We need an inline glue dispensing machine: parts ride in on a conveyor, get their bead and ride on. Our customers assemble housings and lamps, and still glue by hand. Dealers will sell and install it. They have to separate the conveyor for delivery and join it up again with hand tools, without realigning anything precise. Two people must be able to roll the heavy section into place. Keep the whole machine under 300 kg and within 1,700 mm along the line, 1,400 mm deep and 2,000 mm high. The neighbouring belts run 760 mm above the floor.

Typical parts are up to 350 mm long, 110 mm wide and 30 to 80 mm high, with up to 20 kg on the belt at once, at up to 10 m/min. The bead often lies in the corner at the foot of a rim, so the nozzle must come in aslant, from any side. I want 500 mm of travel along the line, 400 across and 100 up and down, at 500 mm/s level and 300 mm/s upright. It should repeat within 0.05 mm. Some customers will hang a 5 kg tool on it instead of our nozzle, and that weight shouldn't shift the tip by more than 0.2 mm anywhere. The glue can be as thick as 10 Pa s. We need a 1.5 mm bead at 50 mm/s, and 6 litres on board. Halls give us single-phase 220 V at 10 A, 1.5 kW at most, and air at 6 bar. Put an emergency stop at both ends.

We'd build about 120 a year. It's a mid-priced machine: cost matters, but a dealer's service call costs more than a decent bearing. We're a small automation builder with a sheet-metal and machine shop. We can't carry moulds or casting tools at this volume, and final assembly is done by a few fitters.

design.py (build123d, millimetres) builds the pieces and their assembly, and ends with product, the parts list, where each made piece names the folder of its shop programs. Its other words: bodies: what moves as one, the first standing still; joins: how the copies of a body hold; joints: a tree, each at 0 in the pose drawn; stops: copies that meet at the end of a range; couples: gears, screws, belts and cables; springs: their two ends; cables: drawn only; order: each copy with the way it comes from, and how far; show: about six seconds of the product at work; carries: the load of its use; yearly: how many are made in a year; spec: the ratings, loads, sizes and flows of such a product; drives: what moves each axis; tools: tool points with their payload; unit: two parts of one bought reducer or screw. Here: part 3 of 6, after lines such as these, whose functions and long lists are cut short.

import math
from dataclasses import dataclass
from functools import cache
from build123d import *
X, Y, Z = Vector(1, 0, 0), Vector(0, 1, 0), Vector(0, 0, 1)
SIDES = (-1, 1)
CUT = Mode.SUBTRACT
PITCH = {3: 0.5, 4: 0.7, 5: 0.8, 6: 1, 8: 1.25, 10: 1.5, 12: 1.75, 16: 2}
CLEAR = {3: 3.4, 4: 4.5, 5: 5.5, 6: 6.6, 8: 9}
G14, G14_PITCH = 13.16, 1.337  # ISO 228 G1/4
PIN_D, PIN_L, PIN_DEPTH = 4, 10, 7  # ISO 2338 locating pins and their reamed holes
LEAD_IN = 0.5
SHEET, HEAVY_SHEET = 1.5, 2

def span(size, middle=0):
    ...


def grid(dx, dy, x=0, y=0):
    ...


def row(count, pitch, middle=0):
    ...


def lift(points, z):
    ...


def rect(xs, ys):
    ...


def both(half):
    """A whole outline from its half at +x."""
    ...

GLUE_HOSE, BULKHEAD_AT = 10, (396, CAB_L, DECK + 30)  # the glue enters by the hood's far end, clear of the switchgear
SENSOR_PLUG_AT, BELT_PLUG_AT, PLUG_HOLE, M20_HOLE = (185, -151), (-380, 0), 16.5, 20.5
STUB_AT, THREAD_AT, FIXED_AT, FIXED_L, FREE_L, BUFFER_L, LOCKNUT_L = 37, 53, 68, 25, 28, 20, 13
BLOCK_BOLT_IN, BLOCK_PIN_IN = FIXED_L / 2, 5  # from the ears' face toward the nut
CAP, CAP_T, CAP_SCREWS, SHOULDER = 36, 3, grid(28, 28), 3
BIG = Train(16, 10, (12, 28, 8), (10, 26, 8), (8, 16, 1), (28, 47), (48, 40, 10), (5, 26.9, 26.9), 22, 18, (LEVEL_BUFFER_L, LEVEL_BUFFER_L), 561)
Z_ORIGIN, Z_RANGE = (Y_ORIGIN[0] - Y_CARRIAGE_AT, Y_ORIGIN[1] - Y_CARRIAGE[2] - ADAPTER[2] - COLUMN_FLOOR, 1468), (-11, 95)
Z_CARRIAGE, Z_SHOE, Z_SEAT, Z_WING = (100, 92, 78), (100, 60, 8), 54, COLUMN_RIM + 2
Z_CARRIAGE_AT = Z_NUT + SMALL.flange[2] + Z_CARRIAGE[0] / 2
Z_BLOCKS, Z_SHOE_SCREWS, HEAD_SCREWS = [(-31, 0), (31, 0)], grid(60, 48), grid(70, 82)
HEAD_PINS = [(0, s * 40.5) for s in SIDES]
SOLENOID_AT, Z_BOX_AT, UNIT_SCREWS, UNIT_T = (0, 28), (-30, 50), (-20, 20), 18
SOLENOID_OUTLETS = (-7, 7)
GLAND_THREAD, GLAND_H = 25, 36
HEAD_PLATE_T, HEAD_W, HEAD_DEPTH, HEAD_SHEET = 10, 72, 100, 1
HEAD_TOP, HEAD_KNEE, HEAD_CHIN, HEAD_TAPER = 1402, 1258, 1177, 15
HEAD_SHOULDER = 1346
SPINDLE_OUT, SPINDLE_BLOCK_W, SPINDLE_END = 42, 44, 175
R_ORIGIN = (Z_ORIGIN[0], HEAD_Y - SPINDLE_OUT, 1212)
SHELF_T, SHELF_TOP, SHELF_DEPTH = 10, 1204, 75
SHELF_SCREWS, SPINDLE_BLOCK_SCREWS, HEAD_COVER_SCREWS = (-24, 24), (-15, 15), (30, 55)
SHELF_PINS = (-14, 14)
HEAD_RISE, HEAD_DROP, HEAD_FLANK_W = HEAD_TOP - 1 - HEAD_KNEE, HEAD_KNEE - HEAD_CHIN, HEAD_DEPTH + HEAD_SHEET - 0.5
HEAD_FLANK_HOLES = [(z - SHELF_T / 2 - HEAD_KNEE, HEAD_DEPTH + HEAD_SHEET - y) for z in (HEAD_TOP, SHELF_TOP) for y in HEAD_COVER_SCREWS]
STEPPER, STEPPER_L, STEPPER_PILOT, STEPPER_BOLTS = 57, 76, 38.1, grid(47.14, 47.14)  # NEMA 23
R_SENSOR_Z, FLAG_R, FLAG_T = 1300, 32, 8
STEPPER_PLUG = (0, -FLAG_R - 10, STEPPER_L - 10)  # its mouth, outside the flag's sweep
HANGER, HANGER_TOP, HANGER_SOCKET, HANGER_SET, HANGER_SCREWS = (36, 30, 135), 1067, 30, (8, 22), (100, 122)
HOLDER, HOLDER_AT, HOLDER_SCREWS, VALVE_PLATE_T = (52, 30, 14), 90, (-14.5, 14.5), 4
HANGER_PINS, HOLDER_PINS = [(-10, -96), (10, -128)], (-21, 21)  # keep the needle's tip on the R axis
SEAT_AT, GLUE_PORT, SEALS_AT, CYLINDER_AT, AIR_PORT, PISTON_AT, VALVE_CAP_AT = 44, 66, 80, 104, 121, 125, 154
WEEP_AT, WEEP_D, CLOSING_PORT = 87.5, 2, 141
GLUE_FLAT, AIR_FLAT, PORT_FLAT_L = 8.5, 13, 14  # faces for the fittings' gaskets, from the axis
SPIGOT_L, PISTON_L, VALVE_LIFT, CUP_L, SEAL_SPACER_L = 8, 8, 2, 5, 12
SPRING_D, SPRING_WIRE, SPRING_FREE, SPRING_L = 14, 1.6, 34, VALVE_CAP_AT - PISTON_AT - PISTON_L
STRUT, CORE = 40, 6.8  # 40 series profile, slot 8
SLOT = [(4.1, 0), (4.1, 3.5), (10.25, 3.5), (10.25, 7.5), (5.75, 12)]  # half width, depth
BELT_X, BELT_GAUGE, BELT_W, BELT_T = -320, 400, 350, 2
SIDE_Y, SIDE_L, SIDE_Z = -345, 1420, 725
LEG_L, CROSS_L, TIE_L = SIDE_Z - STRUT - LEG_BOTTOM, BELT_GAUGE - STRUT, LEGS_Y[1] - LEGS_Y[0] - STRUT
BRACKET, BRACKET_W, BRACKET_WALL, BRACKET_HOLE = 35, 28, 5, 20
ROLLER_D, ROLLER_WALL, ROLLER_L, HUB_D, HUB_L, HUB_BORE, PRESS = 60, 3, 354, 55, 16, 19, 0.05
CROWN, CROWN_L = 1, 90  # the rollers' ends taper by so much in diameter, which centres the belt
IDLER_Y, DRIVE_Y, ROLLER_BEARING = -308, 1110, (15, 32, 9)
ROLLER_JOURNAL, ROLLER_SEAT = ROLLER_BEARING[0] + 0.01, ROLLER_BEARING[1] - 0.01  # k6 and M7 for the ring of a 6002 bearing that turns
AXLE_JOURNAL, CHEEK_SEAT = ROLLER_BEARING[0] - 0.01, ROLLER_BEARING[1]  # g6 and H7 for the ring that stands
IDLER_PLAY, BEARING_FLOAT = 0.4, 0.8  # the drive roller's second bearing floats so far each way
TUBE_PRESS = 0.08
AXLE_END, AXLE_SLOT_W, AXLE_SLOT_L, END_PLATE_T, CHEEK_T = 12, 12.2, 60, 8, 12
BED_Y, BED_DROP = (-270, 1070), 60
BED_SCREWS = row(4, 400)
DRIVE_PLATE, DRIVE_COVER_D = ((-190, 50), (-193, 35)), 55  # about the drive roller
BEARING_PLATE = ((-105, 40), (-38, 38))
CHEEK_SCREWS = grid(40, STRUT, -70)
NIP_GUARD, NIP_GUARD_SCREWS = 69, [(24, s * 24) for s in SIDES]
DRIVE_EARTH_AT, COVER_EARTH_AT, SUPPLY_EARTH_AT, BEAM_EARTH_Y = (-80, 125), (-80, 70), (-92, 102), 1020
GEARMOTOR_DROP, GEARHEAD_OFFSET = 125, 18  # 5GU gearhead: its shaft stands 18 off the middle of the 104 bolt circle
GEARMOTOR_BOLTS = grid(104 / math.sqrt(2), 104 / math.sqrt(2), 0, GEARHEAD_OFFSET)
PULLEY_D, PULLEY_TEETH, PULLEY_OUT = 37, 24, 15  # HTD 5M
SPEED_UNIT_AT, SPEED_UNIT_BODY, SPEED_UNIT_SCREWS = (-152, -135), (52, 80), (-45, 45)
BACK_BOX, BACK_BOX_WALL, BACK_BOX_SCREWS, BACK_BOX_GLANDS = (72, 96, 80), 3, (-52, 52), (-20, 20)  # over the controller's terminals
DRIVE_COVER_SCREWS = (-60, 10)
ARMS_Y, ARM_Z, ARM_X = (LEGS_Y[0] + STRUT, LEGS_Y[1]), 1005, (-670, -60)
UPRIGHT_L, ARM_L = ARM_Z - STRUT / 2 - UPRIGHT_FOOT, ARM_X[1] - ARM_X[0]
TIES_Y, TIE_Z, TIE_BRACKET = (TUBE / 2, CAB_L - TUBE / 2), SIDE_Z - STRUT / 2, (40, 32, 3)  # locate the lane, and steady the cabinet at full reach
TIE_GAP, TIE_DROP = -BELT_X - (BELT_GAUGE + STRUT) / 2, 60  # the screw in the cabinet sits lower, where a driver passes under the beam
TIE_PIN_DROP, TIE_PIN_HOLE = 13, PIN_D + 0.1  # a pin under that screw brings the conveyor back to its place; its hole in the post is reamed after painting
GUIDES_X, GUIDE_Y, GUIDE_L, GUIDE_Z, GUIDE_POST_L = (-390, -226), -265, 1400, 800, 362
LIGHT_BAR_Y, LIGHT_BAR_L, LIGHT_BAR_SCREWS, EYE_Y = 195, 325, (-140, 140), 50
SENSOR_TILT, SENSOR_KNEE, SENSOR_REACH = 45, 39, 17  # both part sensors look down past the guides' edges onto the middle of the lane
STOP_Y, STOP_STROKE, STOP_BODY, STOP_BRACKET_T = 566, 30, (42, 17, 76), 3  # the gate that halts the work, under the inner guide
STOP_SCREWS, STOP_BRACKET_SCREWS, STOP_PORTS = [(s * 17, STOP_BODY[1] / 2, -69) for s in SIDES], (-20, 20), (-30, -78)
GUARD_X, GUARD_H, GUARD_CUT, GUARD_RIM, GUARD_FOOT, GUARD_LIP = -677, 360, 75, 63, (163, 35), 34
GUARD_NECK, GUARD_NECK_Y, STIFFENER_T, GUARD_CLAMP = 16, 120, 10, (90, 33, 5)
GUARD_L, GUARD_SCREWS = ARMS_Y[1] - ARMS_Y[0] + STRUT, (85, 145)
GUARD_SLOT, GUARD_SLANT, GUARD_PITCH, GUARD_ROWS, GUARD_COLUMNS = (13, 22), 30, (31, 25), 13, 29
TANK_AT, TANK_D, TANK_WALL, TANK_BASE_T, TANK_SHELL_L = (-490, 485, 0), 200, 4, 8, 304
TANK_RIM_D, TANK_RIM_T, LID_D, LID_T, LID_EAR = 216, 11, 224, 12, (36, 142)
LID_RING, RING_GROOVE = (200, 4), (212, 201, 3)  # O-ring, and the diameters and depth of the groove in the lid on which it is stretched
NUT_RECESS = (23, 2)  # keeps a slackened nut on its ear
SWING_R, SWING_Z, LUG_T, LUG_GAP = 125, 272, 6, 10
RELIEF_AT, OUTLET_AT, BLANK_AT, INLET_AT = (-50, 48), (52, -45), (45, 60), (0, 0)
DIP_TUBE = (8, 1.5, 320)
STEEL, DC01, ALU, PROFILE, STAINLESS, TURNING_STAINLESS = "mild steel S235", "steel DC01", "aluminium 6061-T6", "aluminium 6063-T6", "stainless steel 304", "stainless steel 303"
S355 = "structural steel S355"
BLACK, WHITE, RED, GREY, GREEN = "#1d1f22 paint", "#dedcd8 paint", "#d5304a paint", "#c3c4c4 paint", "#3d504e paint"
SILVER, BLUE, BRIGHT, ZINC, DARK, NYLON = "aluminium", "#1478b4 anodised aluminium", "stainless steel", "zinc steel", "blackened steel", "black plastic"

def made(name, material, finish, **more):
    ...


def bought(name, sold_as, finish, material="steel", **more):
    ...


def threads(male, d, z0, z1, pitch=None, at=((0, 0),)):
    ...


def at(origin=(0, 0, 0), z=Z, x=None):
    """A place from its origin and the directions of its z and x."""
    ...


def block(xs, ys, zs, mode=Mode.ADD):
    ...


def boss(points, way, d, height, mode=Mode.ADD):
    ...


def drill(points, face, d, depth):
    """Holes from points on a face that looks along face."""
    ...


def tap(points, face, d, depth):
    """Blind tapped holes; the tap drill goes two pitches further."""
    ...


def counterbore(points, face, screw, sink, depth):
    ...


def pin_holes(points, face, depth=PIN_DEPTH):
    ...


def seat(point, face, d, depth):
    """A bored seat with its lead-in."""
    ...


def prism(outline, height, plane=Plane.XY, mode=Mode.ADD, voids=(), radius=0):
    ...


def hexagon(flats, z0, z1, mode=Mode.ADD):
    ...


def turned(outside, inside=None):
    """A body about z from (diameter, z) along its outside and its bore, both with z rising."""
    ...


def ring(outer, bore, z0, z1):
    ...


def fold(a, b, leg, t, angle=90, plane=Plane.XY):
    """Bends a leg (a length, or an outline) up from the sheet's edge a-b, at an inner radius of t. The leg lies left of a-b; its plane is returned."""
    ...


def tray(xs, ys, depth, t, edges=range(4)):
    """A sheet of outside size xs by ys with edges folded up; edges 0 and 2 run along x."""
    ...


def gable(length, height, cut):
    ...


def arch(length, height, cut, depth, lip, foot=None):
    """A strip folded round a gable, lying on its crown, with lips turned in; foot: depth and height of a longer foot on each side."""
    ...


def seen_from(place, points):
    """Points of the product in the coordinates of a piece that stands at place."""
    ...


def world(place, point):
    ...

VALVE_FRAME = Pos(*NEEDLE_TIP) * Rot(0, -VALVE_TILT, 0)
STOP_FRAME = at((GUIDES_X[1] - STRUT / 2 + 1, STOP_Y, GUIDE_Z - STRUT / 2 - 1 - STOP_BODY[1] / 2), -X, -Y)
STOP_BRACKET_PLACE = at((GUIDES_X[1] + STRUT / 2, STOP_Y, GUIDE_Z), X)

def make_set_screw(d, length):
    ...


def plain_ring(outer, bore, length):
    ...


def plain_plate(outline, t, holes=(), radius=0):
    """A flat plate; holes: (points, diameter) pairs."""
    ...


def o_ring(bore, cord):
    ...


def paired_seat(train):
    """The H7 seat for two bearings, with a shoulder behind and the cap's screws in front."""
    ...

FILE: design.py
@bought("Conduit gland", "conduit gland M25 x 1.5", NYLON, "PA6", grams=25, threads=threads(True, GLAND_THREAD, 0, -10, 1.5))
def make_conduit_gland():
    with BuildPart() as gland:
        turned([(GLAND_THREAD, -10), (GLAND_THREAD, 0), (38, 0), (38, GLAND_H - 6), (33, GLAND_H)])
        hexagon(39, 0, 8)
        Hole(9.5)
        drill([(0, 0, GLAND_H)], Z, 29, GLAND_H - 10)
    return gland.part


@bought("Solenoid valve", "5/2 solenoid valve 4V110, 24 V 3 W, 8 bar, with push-in fittings", SILVER, "aluminium", grams=130)
def make_solenoid_valve():
    with BuildPart() as valve:
        block((-28, 28), span(27), (0, UNIT_T))
        block((-62, -28), span(30), (0, 22))
        boss([(0, 0, UNIT_T / 2)], -Y, 12, 28)
        boss([(x, 0, UNIT_T / 2) for x in SOLENOID_OUTLETS], Y, 12, 28)
        drill([(x, 0, UNIT_T) for x in UNIT_SCREWS], Z, CLEAR[3], UNIT_T)
    return valve.part


# ================================================================ head
HEAD_MID = Z_ORIGIN[2] - Z_CARRIAGE_AT
SPINDLE_BLOCK_TOP = R_ORIGIN[2] - FIXED_AT
HEAD_BACK_SCREWS = [(x, z - SHELF_T / 2 - HEAD_MID) for z in (HEAD_TOP, SHELF_TOP) for x in SHELF_SCREWS] + [(x, SPINDLE_BLOCK_TOP - FIXED_L / 2 - HEAD_MID) for x in SPINDLE_BLOCK_SCREWS]
HEAD_FRONT_PINS = [(x, SHELF_TOP - SHELF_T / 2 - HEAD_MID) for x in SHELF_PINS] + [(x, SPINDLE_BLOCK_TOP - BLOCK_PIN_IN - HEAD_MID) for x in SPINDLE_BLOCK_SCREWS]


@made("Head plate", ALU, SILVER)
def make_head_plate():
    steps = [(SPINDLE_BLOCK_W, SPINDLE_BLOCK_TOP - FIXED_L), (SPINDLE_BLOCK_W, HEAD_CHIN), (Z_CARRIAGE[1], HEAD_CHIN), (Z_CARRIAGE[1], HEAD_SHOULDER), (HEAD_W, HEAD_SHOULDER), (HEAD_W, HEAD_TOP)]
    holes = [([(y, x) for x, y in HEAD_SCREWS], CLEAR[4]), (HEAD_BACK_SCREWS, CLEAR[5]), ([(0, R_SENSOR_Z - HEAD_MID)], 3), ([(y, x) for x, y in HEAD_PINS] + HEAD_FRONT_PINS, PIN_D)]
    return plain_plate(both([(width / 2, z - HEAD_MID) for width, z in steps]), HEAD_PLATE_T, holes, radius=2)


def head_shelf(depth):
    """A plate that stands out from the head plate, about the spindle's axis, and carries the cover."""
    prism(rect(span(HEAD_W), (SPINDLE_OUT - depth, SPINDLE_OUT)), SHELF_T, radius=2)
    tap([(x, SPINDLE_OUT, SHELF_T / 2) for x in SHELF_SCREWS], Y, 5, 11.5)
    for s in SIDES:
        tap([(s * HEAD_W / 2, SPINDLE_OUT - y, SHELF_T / 2) for y in HEAD_COVER_SCREWS], X * s, 3, 7)


@made("Motor shelf", ALU, SILVER)
def make_motor_shelf():
    with BuildPart() as shelf:
        head_shelf(SHELF_DEPTH)
        seat((0, 0, SHELF_T), Z, STEPPER_PILOT, SHELF_T)
        drill(lift(STEPPER_BOLTS, SHELF_T), Z, 4, SHELF_T)
        pin_holes([(x, SPINDLE_OUT, SHELF_T / 2) for x in SHELF_PINS], Y)
    return shelf.part


@made("Head cap", ALU, SILVER)
def make_head_cap():
    with BuildPart() as cap:
        head_shelf(HEAD_DEPTH)
        drill([(0, 0, SHELF_T)], Z, GLAND_THREAD, SHELF_T)
    return cap.part


@made("Head cover", STAINLESS, BRIGHT)
def make_head_cover():
    """Its front lies on z = 0 with y up from the knee; the flank follows the chin."""
    t, taper = HEAD_SHEET, math.radians(HEAD_TAPER)
    half, rise, drop, deep = HEAD_W / 2 - t, HEAD_RISE, HEAD_DROP, HEAD_FLANK_W - 2 * t
    flank = [(0, 0), (rise - 2, 0), (rise - 2, deep), (-drop - 2, deep), (-drop - 2, drop * math.tan(taper))]
    with BuildPart() as cover:
        block((-HEAD_W / 2, half), (0, rise), (0, t))
        fold((half, rise), (half, 2), [(rise - 2 - x, y) for x, y in flank], t)
        fold((half, 0), (-HEAD_W / 2, 0), drop / math.cos(taper) - 0.5, t, HEAD_TAPER)
        drill([(HEAD_W, *p) for p in HEAD_FLANK_HOLES], X, CLEAR[3], HEAD_W)
    return cover.part


@made("Head flank", STAINLESS, BRIGHT)
def make_head_flank():  # welded on, since the brake can't fold so deep a channel
    chin = HEAD_DROP * math.tan(math.radians(HEAD_TAPER))
    outline = [(0, 0), (HEAD_RISE, 0), (HEAD_RISE, HEAD_FLANK_W), (-HEAD_DROP, HEAD_FLANK_W), (-HEAD_DROP, chin)]
    return plain_plate(outline, HEAD_SHEET, [(HEAD_FLANK_HOLES, CLEAR[3])])


@made("Spindle block", ALU, SILVER)
def make_spindle_block():
    with BuildPart() as housing:
        block(span(SPINDLE_BLOCK_W), (-SPINDLE_OUT, SPINDLE_BLOCK_W / 2), (0, FIXED_L))
        paired_seat(BIG)
        tap([(x, -SPINDLE_OUT, FIXED_L / 2) for x in SPINDLE_BLOCK_SCREWS], -Y, 5, 12)
        pin_holes([(x, -SPINDLE_OUT, BLOCK_PIN_IN) for x in SPINDLE_BLOCK_SCREWS], -Y)
    return housing.part


SPINDLE_D, SPINDLE_COLLAR, SPINDLE_RELIEF = 12, 16, (10.5, FIXED_AT - 2, FIXED_AT)
SPINDLE_FLAT = (SPINDLE_END - HANGER_SOCKET + 2, SPINDLE_END - 4)


@made("Spindle", "alloy steel 42CrMo4", "nickel")
def make_spindle():
    d, shoulder, neck = SPINDLE_D, FIXED_AT + 2 * BIG.fixed[2], FIXED_AT + FIXED_L
    relief, start, end = SPINDLE_RELIEF
    with BuildPart() as spindle:
        turned([(BIG.stub - 1, STUB_AT), (BIG.stub, STUB_AT + LEAD_IN), (BIG.stub, THREAD_AT), (d, THREAD_AT + 1), (d, start), (relief, start), (relief, end), (d, end), (d, shoulder),
                (SPINDLE_COLLAR, shoulder), (SPINDLE_COLLAR, neck), (d - 0.03, neck), (d - 0.03, SPINDLE_END - LEAD_IN), (d - 1, SPINDLE_END)])
        block((-d, 1 - d / 2), span(d), SPINDLE_FLAT, CUT)  # flat for the set screws; its end keeps the hanger from dropping off
    return spindle.part


NEMA_23 = "stepper motor NEMA 23 x 76, double shaft, 24 V 3 A, 1.8 N m"


@bought("Stepper motor", NEMA_23, "black paint", grams=800)
def make_stepper_motor():
    with BuildPart() as case:
        prism(rect(span(STEPPER), span(STEPPER)), STEPPER_L, radius=4)
        with Locations(*lift(grid(STEPPER, STEPPER), STEPPER_L)):
            Box(20, 20, 2 * (STEPPER_L - 5), mode=CUT)
        boss([(0, 0, 0)], -Z, STEPPER_PILOT - 0.03, 1.6)
        block(span(16), (STEPPER_PLUG[1] - 5, -STEPPER / 2), (STEPPER_PLUG[2] - 12, STEPPER_PLUG[2]))  # keyed angle plug
        drill(lift(STEPPER_BOLTS, 5), Z, 5.1, 5)
        Hole(4.05)
        boss([(0, 0, 14)], Z, 31, 48, CUT)
    return case.part


@bought("Stepper rotor", NEMA_23, BRIGHT, grams=250)
def make_stepper_rotor():
    with BuildPart() as shaft:
        boss([(0, 0, -21)], Z, 8, STEPPER_L + 36)
        boss([(0, 0, 16)], Z, 30, 44)
        block((-4, -3.5), span(8), (STEPPER_L + 2, STEPPER_L + 15), CUT)
    return shaft.part


@made("Home flag", STEEL, DARK)
def make_home_flag():  # a half disc: the sensor is on from 0 to +180 and off from 0 to -180, so homing always turns the right way
    with BuildPart() as flag:
        with BuildSketch() as outline:
            Circle(FLAG_R)
            Rectangle(FLAG_R, 2 * FLAG_R, align=(Align.MAX, Align.CENTER), mode=CUT)
            Rectangle(20, 18)
            fillet(outline.vertices(), 1)
        extrude(amount=FLAG_T)
        drill([(0, 0, FLAG_T)], Z, 8.02, FLAG_T)
        drill([(-10, 0, FLAG_T / 2)], -X, 4, 10)
    return flag.part


@made("Valve hanger", ALU, SILVER)
def make_valve_hanger():
    width, depth, length = HANGER
    with BuildPart() as hanger:
        block(span(width), span(depth), (-length, 0))
        seat((0, 0, 0), Z, SPINDLE_D, HANGER_SOCKET)
        drill([(-width / 2, 0, -z) for z in HANGER_SET], -X, 5, width / 2)
        tap([(0, depth / 2, -z) for z in HANGER_SCREWS], Y, 4, 10)
        pin_holes([(-x, depth / 2, z) for x, z in HANGER_PINS], Y)
    return hanger.part


VALVE_PLATE_PLACE = at((R_ORIGIN[0], R_ORIGIN[1] + HANGER[1] / 2, HANGER_TOP), Y, -X)


def on_valve_plate(along_holder):
    return [p[:2] for p in seen_from(VALVE_PLATE_PLACE, [world(VALVE_FRAME, (x, 0, HOLDER_AT + HOLDER[2] / 2)) for x in along_holder])]


VALVE_PLATE_HOLES, VALVE_PLATE_PINS = [(0, -z) for z in HANGER_SCREWS] + on_valve_plate(HOLDER_SCREWS), HANGER_PINS + on_valve_plate(HOLDER_PINS)


@made("Valve plate", ALU, SILVER)
def make_valve_plate():
    return plain_plate([(-16, -135), (72, -135), (72, -118), (24, -90), (-16, -90)], VALVE_PLATE_T, [(VALVE_PLATE_HOLES, CLEAR[4]), (VALVE_PLATE_PINS, PIN_D)], radius=3)


@made("Valve holder", ALU, SILVER)
def make_valve_holder():
    length, depth, t = HOLDER
    with BuildPart() as holder:
        block(span(length), span(depth), (0, t))
        seat((0, 0, t), Z, 20, t)
        tap([(x, depth / 2, t / 2) for x in HOLDER_SCREWS], Y, 4, 10)
        pin_holes([(x, depth / 2, t / 2) for x in HOLDER_PINS], Y)
        drill([(0, -depth / 2, t / 2)], -Y, 5, depth / 2)
    return holder.part


# ---------------------------------------------------------------- needle valve, built along z from the needle's tip
BODY_THREAD, CAP_THREAD = 14, 22  # both x 1
BODY_RELIEF, CAP_RELIEF, PISTON_GROOVE = (12.6, CYLINDER_AT, CYLINDER_AT + 2), (20.5, VALVE_CAP_AT - 2, VALVE_CAP_AT), (16.5, PISTON_AT + 2.6, PISTON_AT + 5.4)
BODY_TOP, PISTON_TOP, CAP_TOP = CYLINDER_AT + SPIGOT_L, PISTON_AT + PISTON_L, VALVE_CAP_AT + 7

BODY_RING, BODY_RING_SEAT = (14, 1.5), (17, CYLINDER_AT + 1.1)  # O-ring on the body's shoulder, and the diameter and floor of its ISO 3601-2 seat in the cylinder
CAP_RING_BORE, CAP_LAND, CAP_TAPPED = 22.8, 22.7, VALVE_CAP_AT - 9.5
RING_LEAD_L, RING_LEAD_ANGLE = 1.5, 20  # ISO 3601-2 lead-in for the cap's O-ring, its edges polished round
CYLINDER_TOP, CYLINDER_MOUTH = VALVE_CAP_AT + RING_LEAD_L, CAP_RING_BORE + 2 * RING_LEAD_L * math.tan(math.radians(RING_LEAD_ANGLE))
LUER, LUER_FLANGE = [(4, 22), (4.6, 32)], 29  # ISO 80369-7 cone, 6%, and the underside of the hub's flange
NOSE_THREAD, NOSE_RELIEF = 10, (8.6, 38, 40)  # x 1
NEEDLE_NUT, NEEDLE_NUT_BORE, NEEDLE_NUT_TAPPED = (14, LUER_FLANGE - 2, NOSE_RELIEF[1]), 6.7, LUER_FLANGE + 1.5


@made("Valve body", TURNING_STAINLESS, BRIGHT, threads=threads(True, BODY_THREAD, BODY_RELIEF[2], BODY_TOP - 1, 1) + threads(True, NOSE_THREAD, LUER[1][1] + 1, NOSE_RELIEF[1], 1))
def make_valve_body():
    (relief, start, end), (neck, low, high), nose = BODY_RELIEF, NOSE_RELIEF, LUER[1][1]
    with BuildPart() as body:
        turned([*LUER, (NOSE_THREAD - 2, nose), (NOSE_THREAD, nose + 1), (NOSE_THREAD, low), (neck, low), (neck, high), (12, high), (19.96, SEAT_AT),
                (19.96, start), (relief, start), (relief, end), (BODY_THREAD, end), (BODY_THREAD, BODY_TOP - 1), (relief, BODY_TOP)],
               [(2, LUER[0][1]), (2, SEAT_AT), (7, SEAT_AT + 1.5), (7, SEALS_AT), (10, SEALS_AT), (10, BODY_TOP - 1.5), (10.8, BODY_TOP)])
        block((-20, -GLUE_FLAT), span(20), span(PORT_FLAT_L, GLUE_PORT), CUT)
        drill([(-GLUE_FLAT, 0, GLUE_PORT)], -X, 5, GLUE_FLAT)
        drill([(0, 10, WEEP_AT)], Y, WEEP_D, 10)  # vents the room between the seals, so that no air reaches the glue
    return body.part


@made("Needle nut", TURNING_STAINLESS, BRIGHT, threads=threads(False, NOSE_THREAD, NEEDLE_NUT_TAPPED, NEEDLE_NUT[2], 1))
def make_needle_nut():  # knurled; it draws the needle's hub onto the cone
    (d, low, high), tapped = NEEDLE_NUT, NEEDLE_NUT_TAPPED
    with BuildPart() as nut:
        turned([(d - 1, low), (d, low + LEAD_IN), (d, high - LEAD_IN), (d - 1, high)],
               [(NEEDLE_NUT_BORE, low), (NEEDLE_NUT_BORE, LUER_FLANGE), (NOSE_THREAD - 1, LUER_FLANGE), (NOSE_THREAD - 1, tapped), (NOSE_THREAD, tapped), (NOSE_THREAD, high)])
    return nut.part


@made("Valve cylinder", ALU, BLUE, threads=threads(False, BODY_THREAD, BODY_RING_SEAT[1], BODY_TOP, 1) + threads(False, CAP_THREAD, CAP_TAPPED, CAP_RELIEF[1], 1))
def make_valve_cylinder():
    floor, neck = BODY_TOP + 2, PISTON_TOP + VALVE_LIFT + 1
    with BuildPart() as cylinder:
        turned([(27, CYLINDER_AT), (28, CYLINDER_AT + LEAD_IN), (28, CYLINDER_TOP)],
               [(BODY_RING_SEAT[0], CYLINDER_AT), BODY_RING_SEAT, (BODY_THREAD, BODY_RING_SEAT[1]),
                (BODY_THREAD, BODY_TOP + 0.4), (BODY_THREAD - 1, BODY_TOP + 0.4), (BODY_THREAD - 1, floor), (4.1, floor), (4.1, floor + 3), (20, floor + 3),
                (20, neck), (CAP_THREAD - 1, neck + 2), (CAP_THREAD - 1, CAP_TAPPED), (CAP_THREAD, CAP_TAPPED), (CAP_THREAD, CAP_RELIEF[1]),
                (CAP_RING_BORE, CAP_RELIEF[1]), (CAP_RING_BORE, VALVE_CAP_AT), (CYLINDER_MOUTH, CYLINDER_TOP)])
        for port in (AIR_PORT, CLOSING_PORT):
            block(span(28), (-28, -AIR_FLAT), span(PORT_FLAT_L, port), CUT)
            drill([(0, -AIR_FLAT, port)], -Y, 5, 8)
    return cylinder.part


@made("Valve rod", TURNING_STAINLESS, BRIGHT, threads=threads(True, 4, PISTON_AT, PISTON_TOP))
def make_valve_rod():
    with BuildPart() as rod:
        turned([(1, SEAT_AT - 1), (4, SEAT_AT + 2), (4, PISTON_TOP - LEAD_IN), (3, PISTON_TOP)])
    return rod.part


@made("Valve piston", "brass C360", "brass", threads=threads(False, 4, PISTON_AT, PISTON_TOP))
def make_valve_piston():
    groove, start, end = PISTON_GROOVE
    with BuildPart() as piston:
        turned([(19, PISTON_AT), (19.9, PISTON_AT + LEAD_IN), (19.9, start), (groove, start), (groove, end), (19.9, end), (19.9, PISTON_TOP)], [(4, PISTON_AT), (4, PISTON_TOP)])
    return piston.part


@made("Valve cap", ALU, BLUE, threads=threads(True, CAP_THREAD, VALVE_CAP_AT - SPIGOT_L, CAP_RELIEF[1], 1) + threads(False, 5, VALVE_CAP_AT, CAP_TOP))
def make_valve_cap():
    (relief, start, end), low = CAP_RELIEF, VALVE_CAP_AT - SPIGOT_L
    with BuildPart() as cap:
        turned([(CAP_THREAD - 1, low), (CAP_THREAD, low + LEAD_IN), (CAP_THREAD, start), (relief, start), (relief, end), (CAP_LAND, end), (CAP_LAND, CYLINDER_TOP),
                (28, CYLINDER_TOP), (28, CAP_TOP - 1), (26, CAP_TOP)],
               [(SPRING_D + 1, low), (SPRING_D + 1, end), (5, end), (5, CAP_TOP)])
    return cap.part


@made("Seal spacer", "phosphor bronze", "bronze")
def make_seal_spacer():  # one lies on each cup seal and guides the rod
    with BuildPart() as spacer:
        ring(9.95, 4.1, 0, SEAL_SPACER_L)
        drill([(0, 5, WEEP_AT - SEALS_AT - CUP_L)], Y, WEEP_D, 5)
    return spacer.part


@made("Valve spring", STAINLESS, BRIGHT)
def make_valve_spring():
    return plain_ring(SPRING_D, SPRING_D - 2 * SPRING_WIRE, SPRING_L)


@bought("Cup seal", "rod cup seal 4 x 10 x 5, FKM", "black rubber", "rubber FKM")
def make_cup_seal():
    return plain_ring(10.4, 3.6, CUP_L)


@bought("Piston ring", "ORING 16.5x2", "black rubber", "rubber NBR")
def make_piston_ring():
    return o_ring(16.5, 2)


@bought("Body ring", "ORING {}x{}".format(*BODY_RING), "black rubber", "rubber NBR")
def make_body_ring():  # keeps the opening air from leaving by the cylinder's thread
    return o_ring(*BODY_RING)


@bought("Cap ring", "ORING 20x1.5", "black rubber", "rubber NBR")
def make_cap_ring():
    return o_ring(20, 1.5)


@bought("Thread seal", "bonded thread-sealing washer M5", BRIGHT)
def make_thread_seal():
    return plain_ring(10, 5.05, 1)


LIFT_SCREW_L = 35


@bought("Lift screw", "knurled thumb screw DIN 653 M5 x 35", BRIGHT, threads=threads(True, 5, 0, -LIFT_SCREW_L))
def make_lift_screw():
    with BuildPart() as screw:
        turned([(5, -LIFT_SCREW_L), (5, 0), (20, 0), (20, 3.5), (19, 4)])
    return screw.part


@bought("Dispensing needle", "Luer dispensing needle 14 G", BRIGHT, STAINLESS, grams=2)
def make_dispensing_needle():
    with BuildPart() as needle:
        turned([(2.1, 0), (2.1, 14), (5, 16), (6.5, LUER_FLANGE), (7.6, LUER_FLANGE), (7.6, 30)], [(1.6, 0), (1.6, 19), (3.88, 20), (4.48, 30)])
    return needle.part


ELBOW_MOUTH = (18, 0, 14)


def elbow(thread, length):
    with BuildPart() as fitting:
        turned([(thread, -length), (thread, 0), (10, 0), (10, 20)])
        hexagon(max(10.5, thread + 4), 0, 5)
        boss([ELBOW_MOUTH], -X, 11, 15)
        drill([(0, 0, -length)], -Z, 2.6, length + 16)
        drill([ELBOW_MOUTH], X, 3, 19.5)
        drill([ELBOW_MOUTH], X, 6.1, 10)
    return fitting.part


@bought("Elbow fitting", "swivel push-in elbow M5 with gasket, for 6 mm tube", "#2a55b0 plastic", "brass", grams=8, threads=threads(True, 5, 0, -3.5))
def make_elbow_fitting():
    return elbow(5, 3.5)


REDUCER_L = 44


@bought("Hose reducer", "push-in reducing union, 10 to 6 mm tube, 10 bar", NYLON, "PBT-GF30", grams=9)
def make_hose_reducer():
    with BuildPart() as union:
        turned([(18, 0), (18, 22), (13, 26), (13, REDUCER_L)], [(GLUE_HOSE, 0), (GLUE_HOSE, 20), (6, 24), (6, REDUCER_L)])
    return union.part


# ================================================================ conveyor
def quarter_turns(points, count):
    for _ in range(count):
        points = [(-y, x) for x, y in points]
    return points


def slotted_section(cells):
    """Outline and voids of a 40 series profile, one or two cells high, and the centres of its cores."""
    cores, outline, voids = row(cells, STRUT), [], []
    for side in range(4):
        half, out, slots = (STRUT / 2, cells * STRUT / 2, [0]) if side % 2 == 0 else (cells * STRUT / 2, STRUT / 2, cores)
        edge = [(1.5 - half, -out)]
        for middle in slots:
            edge += [(middle - w, d - out) for w, d in SLOT] + [(middle + w, d - out) for w, d in reversed(SLOT)]
        outline += quarter_turns(edge + [(half - 1.5, -out)], side)
        voids.append(quarter_turns(rect((half - 7.7, half - 2), (2 - out, 7.7 - out)), side))
    if cells == 2:
        voids.append(both([(5.75, -12), (10.25, -7.5), (17, -7.5), (17, 7.5), (10.25, 7.5), (5.75, 12)]))
    return outline, voids, [(0, y) for y in cores]


def slotted_bar(length, cells=1):
    outline, voids, cores = slotted_section(cells)
    prism(outline, length, voids=voids)
    drill(lift(cores, length), Z, CORE, length)


def strut(length):
    with BuildPart() as bar:
        slotted_bar(length)
    return bar.part


@made("Side beam", PROFILE, SILVER)
def make_side_beam():
    with BuildPart() as beam:
        slotted_bar(SIDE_L, 2)
        drill([(0, y, 0) for y in row(2, STRUT)], -Z, 8, 20)
        with BuildSketch(Plane.YZ.offset(STRUT / 2)):  # the idler's axle slides here
            SlotOverall(2 * AXLE_SLOT_L, AXLE_SLOT_W, rotation=90)
        extrude(amount=-5, mode=CUT)
    return beam.part


@made("Leg", PROFILE, SILVER)
def make_leg():
    with BuildPart() as leg:
        slotted_bar(LEG_L)
        tap([(0, 0, 0)], -Z, 10, 30)
    return leg.part


@made("Cross member", PROFILE, SILVER)
def make_cross_member():
    return strut(CROSS_L)


@made("Stand tie", PROFILE, SILVER)
def make_stand_tie():
    return strut(TIE_L)


@made("Upright", PROFILE, SILVER)
def make_upright():
    with BuildPart() as upright:
        slotted_bar(UPRIGHT_L)
        drill([(0, 0, UPRIGHT_L)], Z, 8, 22)
    return upright.part


@made("Cross arm", PROFILE, SILVER)
def make_cross_arm():
    with BuildPart() as arm:
        slotted_bar(ARM_L)
        counterbore([(0, STRUT / 2, ARM_L - STRUT / 2)], Y, 8, SLOT[-1][1], STRUT)  # for the screw into the upright's core
    return arm.part


@made("Guide post", PROFILE, SILVER)
def make_guide_post():
    return strut(GUIDE_POST_L)


@made("Lane guide", PROFILE, SILVER)
def make_lane_guide():
    return strut(GUIDE_L)


@bought("Corner bracket", "die-cast corner bracket 35 x 35 x 28 for slot 8", SILVER, "aluminium A380")
def make_corner_bracket():
    wall = BRACKET_WALL
    with BuildPart() as bracket:
        prism([(0, 0), (BRACKET, 0), (BRACKET, wall), (wall, BRACKET), (0, BRACKET)], BRACKET_W, Plane.XZ.offset(-BRACKET_W / 2))
        block((wall, BRACKET), span(BRACKET_W - 6), (wall, BRACKET), CUT)
        drill([(BRACKET_HOLE, 0, wall)], Z, CLEAR[6], wall)
        drill([(wall, 0, BRACKET_HOLE)], X, CLEAR[6], wall)
    return bracket.part


@bought("Joining plate", "joining plate 80 x 80 x 5 for 40 series profile", SILVER, "aluminium")
def make_joining_plate():
    return plain_plate(rect(span(2 * STRUT), span(2 * STRUT)), BRACKET_WALL, [(grid(STRUT, STRUT), CLEAR[6])], radius=4)


@made("Tie bracket", STEEL, BLACK)
def make_tie_bracket():
    width, depth, t = TIE_BRACKET
    web, (top0, top1), (low0, low1) = TIE_GAP / 2 - 2 * t, span(width), span(width, -TIE_DROP)
    with BuildPart() as bracket:
        prism([(low0, -web), (low1, -web), (top1, web / 2), (top1, web), (top0, web), (low0, -web / 2)], t)
        fold((top0, web), (top1, web), depth - 2 * t, t)
        fold((low1, -web), (low0, -web), depth - 2 * t, t)
        drill([(x, TIE_GAP / 2, BRACKET_HOLE) for x in (0, -TIE_DROP)], Y, 7, TIE_GAP)
        drill([(-TIE_DROP - TIE_PIN_DROP, TIE_GAP / 2, BRACKET_HOLE)], Y, PIN_D, TIE_GAP)
    return bracket.part


def slot_nut(d):
    """Its leaf spring bears on the slot's floor and keeps it where it is put."""
    floor = -SLOT[-1][1]
    with BuildPart() as nut:
        prism(both([(8, -7.5), (8, -3.5), (3.95, -3.5), (3.95, -1)]), 14, Plane.YZ.offset(-7))
        prism([(6.4, -7.5), (7, -7.5), (12, floor + 0.4), (15, floor + 0.4), (15, floor), (11.8, floor)], 6, Plane.XZ.offset(-3))
        Hole(d / 2)
    return nut.part


@bought("Slot nut", "T-slot nut M6 with retaining leaf, for slot 8", ZINC, threads=threads(False, 6, -1, -7.5))
def make_slot_nut():
    return slot_nut(6)


@bought("Earth nut", "T-slot nut M4 for slot 8, with teeth that cut through the anodising", ZINC, threads=threads(False, 4, -1, -7.5))
def make_earth_nut():
    return slot_nut(4)


@bought("End cap", "end cap 40 x 40", NYLON, "PA6", grams=6)
def make_end_cap():
    with BuildPart() as cap:
        prism(rect(span(STRUT), span(STRUT)), 4, radius=2.5)
        boss([(0, 0, 0)], -Z, CORE + 0.2, 10)
    return cap.part


@bought("Swivel foot", "swivel foot M10 x 50", "chrome", grams=110, threads=threads(True, 10, 24, 74))
def make_swivel_foot():
    with BuildPart() as foot:
        turned([(62, 0), (62, 3), (44, 6), (36, 12), (16, 17), (10, 17), (10, 74)])
        hexagon(14, 17, 24)
    return foot.part


@made("Tension plate", ALU, SILVER)
def make_tension_plate():
    return plain_plate(rect(span(STRUT), span(2 * STRUT)), END_PLATE_T, [([(0, y) for y in row(2, STRUT)], CLEAR[8]), ([(0, 0)], CLEAR[6])], radius=2)


@made("Slider bed", STAINLESS, BRIGHT)
def make_slider_bed():
    with BuildPart() as bed:
        tray(span(BED_Y[1] - BED_Y[0]), span(CROSS_L), BED_DROP, HEAVY_SHEET, (0, 2))
        drill([(x, CROSS_L / 2, (ROLLER_D + STRUT) / 2) for x in BED_SCREWS], Y, 7, CROSS_L)
    return bed.part


@made("Roller tube", ALU, SILVER)
def make_roller_tube():
    end, inner, bore = ROLLER_L / 2, ROLLER_L / 2 - HUB_L, ROLLER_D - 2 * ROLLER_WALL
    mouth = [(bore, inner), (HUB_D, inner), (HUB_D, end - LEAD_IN), (HUB_D + 1, end)]
    with BuildPart() as tube:
        turned([(ROLLER_D - CROWN, -end), (ROLLER_D, CROWN_L - end), (ROLLER_D, end - CROWN_L), (ROLLER_D - CROWN, end)], [(d, -z) for d, z in reversed(mouth)] + mouth)
    return tube.part


def roller_hub(bore):
    with BuildPart() as hub:
        turned([(HUB_D - 1, 0), (HUB_D + TUBE_PRESS, LEAD_IN), (HUB_D + TUBE_PRESS, HUB_L)], bore)
    return hub.part


@made("Drive hub", ALU, SILVER)
def make_drive_hub():
    return roller_hub([(HUB_BORE + 1, 0), (HUB_BORE, LEAD_IN), (HUB_BORE, HUB_L)])


@made("Idler hub", ALU, SILVER)
def make_idler_hub():
    _, outside, width = ROLLER_BEARING
    bore = outside - 2 * SHOULDER
    return roller_hub([(bore, 0), (bore, HUB_L - width), (ROLLER_SEAT, HUB_L - width), (ROLLER_SEAT, HUB_L - LEAD_IN), (outside + 1, HUB_L)])


@made("Idler axle", TURNING_STAINLESS, BRIGHT)
def make_idler_axle():
    journal, shoulder, neck, end = AXLE_JOURNAL, (ROLLER_L - IDLER_PLAY) / 2 - ROLLER_BEARING[2], CROSS_L / 2 - 0.5, BELT_GAUGE / 2 + 8
    half = [(18, shoulder), (journal, shoulder), (journal, neck - LEAD_IN), (journal - 1, neck), (AXLE_END, neck), (AXLE_END, end - LEAD_IN), (AXLE_END - 1, end)]
    with BuildPart() as axle:
        turned([(d, -z) for d, z in reversed(half)] + half)
        drill([(AXLE_END / 2, 0, z) for z in row(2, BELT_GAUGE)], X, 6, AXLE_END)
    return axle.part


CHEEK_IN = (BELT_GAUGE + STRUT) / 2  # from the belt's middle to the bearing plates


@made("Drive shaft", TURNING_STAINLESS, BRIGHT)
def make_drive_shaft():
    journal, hub = ROLLER_JOURNAL, ROLLER_L / 2 - HUB_L
    short, long = CHEEK_IN + CHEEK_T - 1, CHEEK_IN + PULLEY_OUT + 25

    def half(shoulder, end):
        return [(22, hub), (HUB_BORE + PRESS, hub), (HUB_BORE + PRESS, hub + HUB_L), (18.5, hub + HUB_L + 1), (18.5, shoulder), (journal, shoulder), (journal, end - LEAD_IN), (journal - 1, end)]

    with BuildPart() as shaft:
        turned([(d, -z) for d, z in reversed(half(CHEEK_IN + BEARING_FLOAT, short))] + half(CHEEK_IN, long))
        block((journal / 2 - 1, journal), span(journal), (CHEEK_IN + PULLEY_OUT, long), CUT)
    return shaft.part


def cheek_features(play=0):
    """A roller plate's bearing seat and screws; its inner face is z = 0."""
    _, outside, width = ROLLER_BEARING
    seat((0, 0, 0), -Z, CHEEK_SEAT, width + 2 * play)
    drill([(0, 0, 0)], -Z, outside - 7, CHEEK_T)
    drill(lift(CHEEK_SCREWS + NIP_GUARD_SCREWS, 0), -Z, CLEAR[6], CHEEK_T)


@made("Nip guard", ALU, SILVER)
def make_nip_guard():  # fills the gap beside the drive roller to 3, so that no finger is drawn in
    with BuildPart() as filler:
        block(span(NIP_GUARD), span(NIP_GUARD), (-STRUT, 0))
        drill([(0, 0, 0)], Z, ROLLER_BEARING[1] - 2 * SHOULDER, STRUT)
        tap(lift(NIP_GUARD_SCREWS, 0), Z, 6, 11)
    return filler.part


@made("Bearing plate", ALU, SILVER)
def make_bearing_plate():
    with BuildPart() as plate:
        prism(rect(*BEARING_PLATE), CHEEK_T, radius=6)
        cheek_features(BEARING_FLOAT)
    return plate.part


@made("Drive plate", ALU, SILVER)
def make_drive_plate():  # y points down
    (x, y), (width, height) = SPEED_UNIT_AT, SPEED_UNIT_BODY
    with BuildPart() as plate:
        prism(rect(DRIVE_PLATE[0], [-z for z in DRIVE_PLATE[1]]), CHEEK_T, radius=4)
        cheek_features()
        prism(rect(span(width + 8, x), span(height + 8, -y)), CHEEK_T, mode=CUT, radius=7)
        drill([(0, GEARMOTOR_DROP, 0)], -Z, 39, CHEEK_T)
        drill([(u, GEARMOTOR_DROP + v, 0) for u, v in GEARMOTOR_BOLTS], -Z, 8, CHEEK_T)  # the motor shifts by 1 each way to tension the belt
        drill(lift([DRIVE_EARTH_AT, COVER_EARTH_AT, SUPPLY_EARTH_AT], 0), -Z, 4, CHEEK_T)
        drill([(x, v - y, 0) for v in BACK_BOX_SCREWS], -Z, CLEAR[4], CHEEK_T)
        for s, edge in zip(SIDES, DRIVE_PLATE[0]):
            tap([(edge, -z, CHEEK_T / 2) for z in DRIVE_COVER_SCREWS], X * s, 4, 9)
    return plate.part


@made("Drive cover", DC01, GREY)
def make_drive_cover():
    (x0, x1), (y0, y1) = DRIVE_PLATE
    (x, y), (width, height) = SPEED_UNIT_AT, SPEED_UNIT_BODY
    with BuildPart() as cover:
        tray((x0 - SHEET, x1 + SHEET), (y0 - SHEET - 0.5, y1 + SHEET + 0.5), DRIVE_COVER_D, SHEET)
        block(span(width + 1, x), span(height + 1, y), (0, SHEET), CUT)
        drill([(x, y + dy, SHEET) for dy in SPEED_UNIT_SCREWS], Z, CLEAR[3], SHEET)
        drill([(x1 + SHEET, z, DRIVE_COVER_D - CHEEK_T / 2) for z in DRIVE_COVER_SCREWS], X, CLEAR[4], x1 - x0 + 2 * SHEET)
    return cover.part


@made("Back box", "ABS V0", NYLON)
def make_back_box():
    (width, height, depth), wall = BACK_BOX, BACK_BOX_WALL
    with BuildPart() as box:
        prism(rect(span(width), span(height)), depth, radius=5)
        prism(rect(span(12), span(2 * BACK_BOX_SCREWS[1] + 11)), depth, radius=4)
        prism(rect(span(width - 2 * wall), span(height - 2 * wall)), depth, Plane.XY.offset(wall), CUT, radius=2)
        drill([(0, y, depth) for y in BACK_BOX_SCREWS], Z, 5, 10)
        drill([(0, y, wall) for y in BACK_BOX_GLANDS], Z, PLUG_HOLE, wall)
    return box.part


@bought("Speed controller", "motor speed controller US-52, 220 V 90 W", NYLON, "ABS V0", grams=300)
def make_speed_controller():
    with BuildPart() as unit:
        prism(rect(span(60), span(100)), 4, radius=3)
        block(span(SPEED_UNIT_BODY[0]), span(SPEED_UNIT_BODY[1]), (-100, 0))
        boss([(0, 14, 4)], Z, 22, 14)
        block(span(20), span(13, -22), (4, 9))
        drill([(0, y, 4) for y in SPEED_UNIT_SCREWS], Z, CLEAR[3], 4)
    return unit.part


GEARMOTOR = "geared AC motor 90 mm with 5GU gearhead, 220 V 60 W, 25:1, 54 rpm, 8 N m"


@bought("Gearmotor", GEARMOTOR, "dark grey paint", grams=3900, threads=threads(False, 6, 0, -16, at=GEARMOTOR_BOLTS))
def make_gearmotor():
    with BuildPart() as case:
        prism(rect(span(90), span(90, GEARHEAD_OFFSET)), 75, Plane.XY.offset(-75), radius=6)
        boss([(0, GEARHEAD_OFFSET, -75)], -Z, 88, 115)
        boss([(0, 0, 0)], Z, 36, 4)
        block((-66, -36), span(44, GEARHEAD_OFFSET), (-150, -100))
        drill(lift(GEARMOTOR_BOLTS, 0), Z, 6, 16)
        drill([(0, 0, 4)], Z, 15.1, 44)
    return case.part


@bought("Gearmotor shaft", GEARMOTOR, BRIGHT, grams=105)
def make_gearmotor_shaft():
    with BuildPart() as shaft:
        boss([(0, 0, -39.9)], Z, 15, 78)
        block((6.5, 8), span(15), (10, 40), CUT)
    return shaft.part


@bought("Pulley", "toothed pulley HTD 5M, 24 teeth, bore 15", SILVER, "aluminium", threads=[{"male": False, "d": 5, "pitch": 0.8, "from": [15, 0, 5], "to": [7.5, 0, 5]}])
def make_pulley():
    with BuildPart() as pulley:
        turned([(30, 0), (30, 10), (43, 10), (43, 11.5), (PULLEY_D, 11.5), (PULLEY_D, 28.5), (43, 28.5), (43, 30)], [(15.02, 0), (15.02, 30)])
        with Locations((0, 0, 20)), PolarLocations(PULLEY_D / 2 - 0.6, PULLEY_TEETH, 7.5):
            Cylinder(1.5, 17, mode=CUT)
        drill([(15, 0, 5)], X, 5, 10)
    return pulley.part


def endless(centres, d, t, width):
    with BuildPart() as belt:
        with BuildSketch():
            with Locations((centres / 2, 0)):
                SlotCenterToCenter(centres, d + 2 * t)
                SlotCenterToCenter(centres, d, mode=CUT)
        extrude(amount=width / 2, both=True)
    return belt.part


@bought("Toothed belt", "toothed belt HTD 370-5M-15", "black rubber", "rubber CR", grams=25)
def make_toothed_belt():
    return endless(GEARMOTOR_DROP, PULLEY_D, 1.7, 15)


@bought("Conveyor belt", "PVC conveyor belt on polyester fabric, 350 x 2, hot-spliced on the frame", "#1b7a47 plastic", "rubber", grams=2500)
def make_conveyor_belt():
    return endless(DRIVE_Y - IDLER_Y, ROLLER_D, BELT_T, BELT_W)


@bought("Part sensor bar", "infrared area sensor 300 mm with background suppression, 24 V 2 W", NYLON, "aluminium", grams=350, threads=threads(False, 4, 0, -8, at=[(x, 0) for x in LIGHT_BAR_SCREWS]))
def make_part_sensor_bar():
    """Its back lies on z = 0, and it looks along -z."""
    with BuildPart() as bar:
        block(span(LIGHT_BAR_L), span(24), (-22, 0))
        block(span(LIGHT_BAR_L - 25), span(10), (-22, -21.5), CUT)
        drill([(x, 0, 0) for x in LIGHT_BAR_SCREWS], Z, 4, 8)
    return bar.part


SENSOR_SEAT = Pos(0, SENSOR_KNEE, -HEAVY_SHEET) * Rot(-SENSOR_TILT, 0, 0) * Pos(0, SENSOR_REACH, HEAVY_SHEET)


@made("Sensor bracket", STAINLESS, BRIGHT)
def make_sensor_bracket():
    t, half = HEAVY_SHEET, 12
    with BuildPart() as bracket:
        block((-half, half), (-half, SENSOR_KNEE), (0, t))
        fold((-half, SENSOR_KNEE), (half, SENSOR_KNEE), SENSOR_REACH + 8, t, -SENSOR_TILT)
        drill([(0, 0, t)], Z, CLEAR[6], t)
        drill([world(SENSOR_SEAT, (0, 0, t))], Plane(SENSOR_SEAT).z_dir, CLEAR[4], t)
    return bracket.part


EYE_HEAD = (26, -11, 13)


@bought("Entry sensor", "photoelectric sensor with background suppression on a tilting foot, 24 V 30 mA", NYLON, "PBT-GF30", grams=30)
def make_entry_sensor():
    with BuildPart() as sensor:
        block((-10, 40), span(18), (0, BRACKET_WALL))
        block((14, 38), (-9, -3), (0, EYE_HEAD[2]))
        with Locations(EYE_HEAD):
            Box(28, 12, 12, rotation=(SENSOR_TILT, 0, 0))
        drill([(0, 0, BRACKET_WALL)], Z, CLEAR[6], BRACKET_WALL)
    return sensor.part


TWIN_ROD = "twin-rod air cylinder TN10 x 30 with push-in fittings, 10 bar"


@bought("Stop cylinder", TWIN_ROD, SILVER, "aluminium", grams=115, threads=[{"male": False, "d": 4, "pitch": PITCH[4], "from": [x, y, z], "to": [x, y - 8, z]} for x, y, z in STOP_SCREWS])
def make_stop_cylinder():
    width, height, length = STOP_BODY
    with BuildPart() as body:
        block(span(width), span(height), (-12 - length, -12))
        boss([(-width / 2, 0, z) for z in STOP_PORTS], -X, 10, 16)
        drill([(s * 9, 0, -12) for s in SIDES], Z, 6.1, 20)
        drill([(s * 9, 0, -32) for s in SIDES], Z, 10.1, STOP_STROKE + 8)
        drill(STOP_SCREWS, Y, 4, 8)
    return body.part


@bought("Stop gate", TWIN_ROD, BRIGHT, grams=50)
def make_stop_gate():
    with BuildPart() as gate:
        block(span(STOP_BODY[0] - 1), span(STOP_BODY[1] - 1), (-10, 0))
        boss([(s * 9, 0, -10) for s in SIDES], -Z, 6, STOP_STROKE + 22)
        boss([(s * 9, 0, -32 - STOP_STROKE) for s in SIDES], -Z, 10, 8)
    return gate.part


@made("Stop bracket", STAINLESS, BRIGHT)
def make_stop_bracket():
    t, half = STOP_BRACKET_T, 30
    knee = 2 * t - STRUT / 2 - 1
    with BuildPart() as bracket:
        block((-half, half), (knee, 12), (0, t))
        fold((half, knee), (-half, knee), 36, t)
        drill([(x, 0, t) for x in STOP_BRACKET_SCREWS], Z, CLEAR[6], t)
        drill(seen_from(STOP_BRACKET_PLACE, [world(STOP_FRAME, p) for p in STOP_SCREWS]), -Y, CLEAR[4], t)
    return bracket.part


def guard_slots():
    """Staggered rows that keep clear of the cut corners."""
    places = [(x, y) for i, y in enumerate(row(GUARD_ROWS, GUARD_PITCH[1], GUARD_H / 2 - 2)) for x in row(GUARD_COLUMNS - i % 2, GUARD_PITCH[0])]
    return [(x, y) for x, y in places if GUARD_L / 2 - abs(x) + GUARD_H - y > GUARD_CUT + 38]


@made("Guard face", DC01, BLACK)
def make_guard_face():
    with BuildPart() as face:
        with BuildSketch():
            Polygon(*gable(GUARD_L, GUARD_H, GUARD_CUT), align=None)
            with Locations(*guard_slots()):
                Rectangle(*GUARD_SLOT, rotation=-GUARD_SLANT, mode=CUT)
        extrude(amount=SHEET)
    return face.part


@made("Guard rim", DC01, BLACK)
def make_guard_rim():
    neck_from = GUARD_NECK_Y - sum(ARMS_Y) / 2
    with BuildPart() as rim:
        arch(GUARD_L, GUARD_H, GUARD_CUT, GUARD_RIM, GUARD_LIP, GUARD_FOOT)
        drill([(x, y, GUARD_H) for x in row(2, GUARD_L - STRUT) for y in GUARD_SCREWS], Z, 7, SHEET)
        block((neck_from, GUARD_L), (GUARD_NECK, GUARD_RIM), (0, GUARD_CUT + 10), CUT)  # cut back so that the Y chain's bend and the tubes pass at full stroke
    return rim.part


@made("Guard stiffener", STEEL, BLACK)
def make_guard_stiffener():
    with BuildPart() as bar:
        Box(GUARD_NECK, STIFFENER_T, GUARD_L - 2 * GUARD_CUT - 10)
    return bar.part


@made("Guard clamp", STEEL, BLACK)
def make_guard_clamp():  # holds the rim's foot down right up to its bend
    length, width, t = GUARD_CLAMP
    return plain_plate(rect(span(length, sum(GUARD_SCREWS) / 2), span(width)), t, [([(x, 0) for x in GUARD_SCREWS], CLEAR[6])], radius=3)


# ================================================================ pressure tank
@made("Tank shell", S355, GREEN)
def make_tank_shell():
    return plain_ring(TANK_D, TANK_D - 2 * TANK_WALL, TANK_SHELL_L)


@made("Tank base", S355, GREEN)
def make_tank_base():
    with BuildPart() as base:
        boss([(0, 0, 0)], Z, TANK_D, TANK_BASE_T)
    return base.part


@made("Tank rim", S355, GREEN)
def make_tank_rim():
    return plain_ring(TANK_RIM_D, TANK_D - 2 * TANK_WALL, TANK_RIM_T)


@bought("Lid gasket", "ORING {}x{}".format(*LID_RING), "black rubber", "rubber NBR")
def make_lid_gasket():
    return o_ring(*LID_RING)


@made("Tank lug", S355, GREEN)
def make_tank_lug():
    root = math.sqrt((TANK_D / 2) ** 2 - (LUG_GAP / 2) ** 2) - SWING_R
    return plain_plate([(root, -28), (8, -13), (13, -7), (13, 8), (7, 14), (root, 14)], LUG_T, [([(0, 0)], 8.4)])


def lid_blank():
    width, reach = LID_EAR
    with BuildPart() as lid:
        with BuildSketch() as outline:
            Circle(LID_D / 2)
            with PolarLocations(reach / 2, 4):
                Rectangle(reach, width)
            fillet([v for v in outline.vertices() if math.hypot(v.X, v.Y) < LID_D / 2 + 1], 25)
            fillet([v for v in outline.vertices() if math.hypot(v.X, v.Y) > reach], 5)
            with PolarLocations(reach, 4):
                SlotCenterToCenter(2 * (reach - SWING_R), LUG_GAP, mode=CUT)
        extrude(amount=LID_T)
        drill(lift([RELIEF_AT, OUTLET_AT, BLANK_AT, INLET_AT], LID_T), Z, G14, LID_T)
    return lid.part


@made("Tank lid", S355, "#6f858a paint")
def make_tank_lid():
    blank, (outer, inner, depth) = lid_blank(), RING_GROOVE
    with BuildPart() as lid:
        add(blank)
        with Locations((0, 0, LID_T)), PolarLocations(SWING_R, 4):
            Hole(NUT_RECESS[0] / 2, NUT_RECESS[1])
        with BuildSketch():
            Circle(outer / 2)
            Circle(inner / 2, mode=CUT)
        extrude(amount=depth, mode=CUT)
    return lid.part


@made("Dip tube", STAINLESS, BRIGHT, threads=threads(True, DIP_TUBE[0], DIP_TUBE[2] - LID_T - 2, DIP_TUBE[2], 1))
def make_dip_tube():
    d, wall, length = DIP_TUBE
    return plain_ring(d, d - 2 * wall, length)


@bought("Tank liner", "polyethylene liner pail 7 l with folding bail", "white plastic", "HDPE", grams=190)
def make_tank_liner():
    with BuildPart() as pail:
        turned([(180, 0), (190, 290)], [(0, 0), (0, 1), (178, 1), (188, 290)])
        with Locations(*((0, s * 92, 289) for s in SIDES)):
            Box(10, 5, 14)
        bail = Plane(Pos(0, 0, 293) * Rot(0, 8, 0))
        with BuildSketch(Plane(bail.origin, x_dir=Y, z_dir=bail.x_dir)), Locations((92, 0)):
            Rectangle(3, 4)
        revolve(axis=Axis(bail.origin, bail.z_dir), revolution_arc=180)
    return pail.part


@bought("Swing bolt", "eye bolt DIN 444 LB M8 x 75", BRIGHT, threads=threads(True, 8, 45, 75))
def make_swing_bolt():
    with BuildPart() as bolt:
        boss([(0, -4.5, 0)], Y, 18, 9)
        boss([(0, 0, 6)], Z, 8, 69)
        drill([(0, 4.5, 0)], Y, 8.1, 9)
    return bolt.part


@bought("Eye nut", "ring nut M8, ring 38", "chrome", threads=threads(False, 8, 0, 14))
def make_eye_nut():
    with BuildPart() as nut:
        turned([(22, 0), (22, 4), (16, 14)])
        with Locations((0, 0, 28)):
            Torus(15, 4, rotation=(90, 0, 0))
        drill([(0, 0, 0)], -Z, 8, 22)
    return nut.part


PORT_THREAD = threads(True, G14, 0, -LID_T, G14_PITCH)


@bought("Relief valve", "safety relief valve G1/4, 6 bar, pulled by hand to vent", "#d42535 plastic", "brass", grams=60, threads=PORT_THREAD)
def make_relief_valve():
    with BuildPart() as valve:
        turned([(G14, -LID_T), (G14, 0), (15, 0), (15, 8), (19, 8), (19, 32), (12, 38)])
        hexagon(17, 0, 6)
    return valve.part


OUTLET_H = 52


@bought("Outlet valve", "brass ball valve G1/4 with M8 x 1 socket and 10 mm union", "brass", "brass", grams=110, threads=PORT_THREAD + threads(False, DIP_TUBE[0], -LID_T, 0, 1))
def make_outlet_valve():
    with BuildPart() as valve:
        turned([(G14, -LID_T), (G14, 0), (17, 0), (17, 8), (22, 12), (22, 32), (15, 36), (15, OUTLET_H)])
        hexagon(19, 0, 8)
        hexagon(17, 40, OUTLET_H - 2)
        boss([(0, 0, 24)], X, 10, 18)
        boss([(0, 0, 24)], X, 5, 26)
        Hole(2.5)
        drill([(0, 0, -LID_T)], -Z, DIP_TUBE[0], LID_T)
    return valve.part


@bought("Outlet lever", "brass ball valve G1/4 with M8 x 1 socket and 10 mm union", "#1c2c58 plastic", grams=12)
def make_outlet_lever():
    with BuildPart() as lever:
        prism([(18, 30), (34, 28), (52, 10), (48, 6), (32, 19), (18, 19)], 8, Plane.XZ.offset(-4))
        drill([(18, 0, 24)], -X, 5, 8)
    return lever.part


@bought("Blanking plug", "socket plug G1/4", DARK, threads=PORT_THREAD)
def make_blanking_plug():
    return make_set_screw(G14, LID_T)


@bought("Tank elbow", "swivel push-in elbow G1/4 for 6 mm tube", "chrome", "brass", grams=25, threads=PORT_THREAD)
def make_tank_elbow():
    return elbow(G14, LID_T)

# ================================================================ assembly: where each copy stands, what it moves with, and how it comes in
PLACES, BODIES, JOINS = {}, {"frame": []}, []
CAP_SCREW, BUTTON_SCREW, SET_SCREW, HEX_BOLT = ("Cap screw", "ISO4762"), ("Button screw", "ISO7380"), ("Set screw", "ISO4026"), ("Hex bolt", "ISO4017")


def join(kind, copies, to):
    JOINS.extend([copy, to, kind] for copy in ([copies] if isinstance(copies, str) else copies))


def new_copy(piece, place, body):
    PLACES.setdefault(piece, []).append(place)
    BODIES.setdefault(body, []).append(f"{piece}-{len(PLACES[piece])}")
    return BODIES[body][-1]
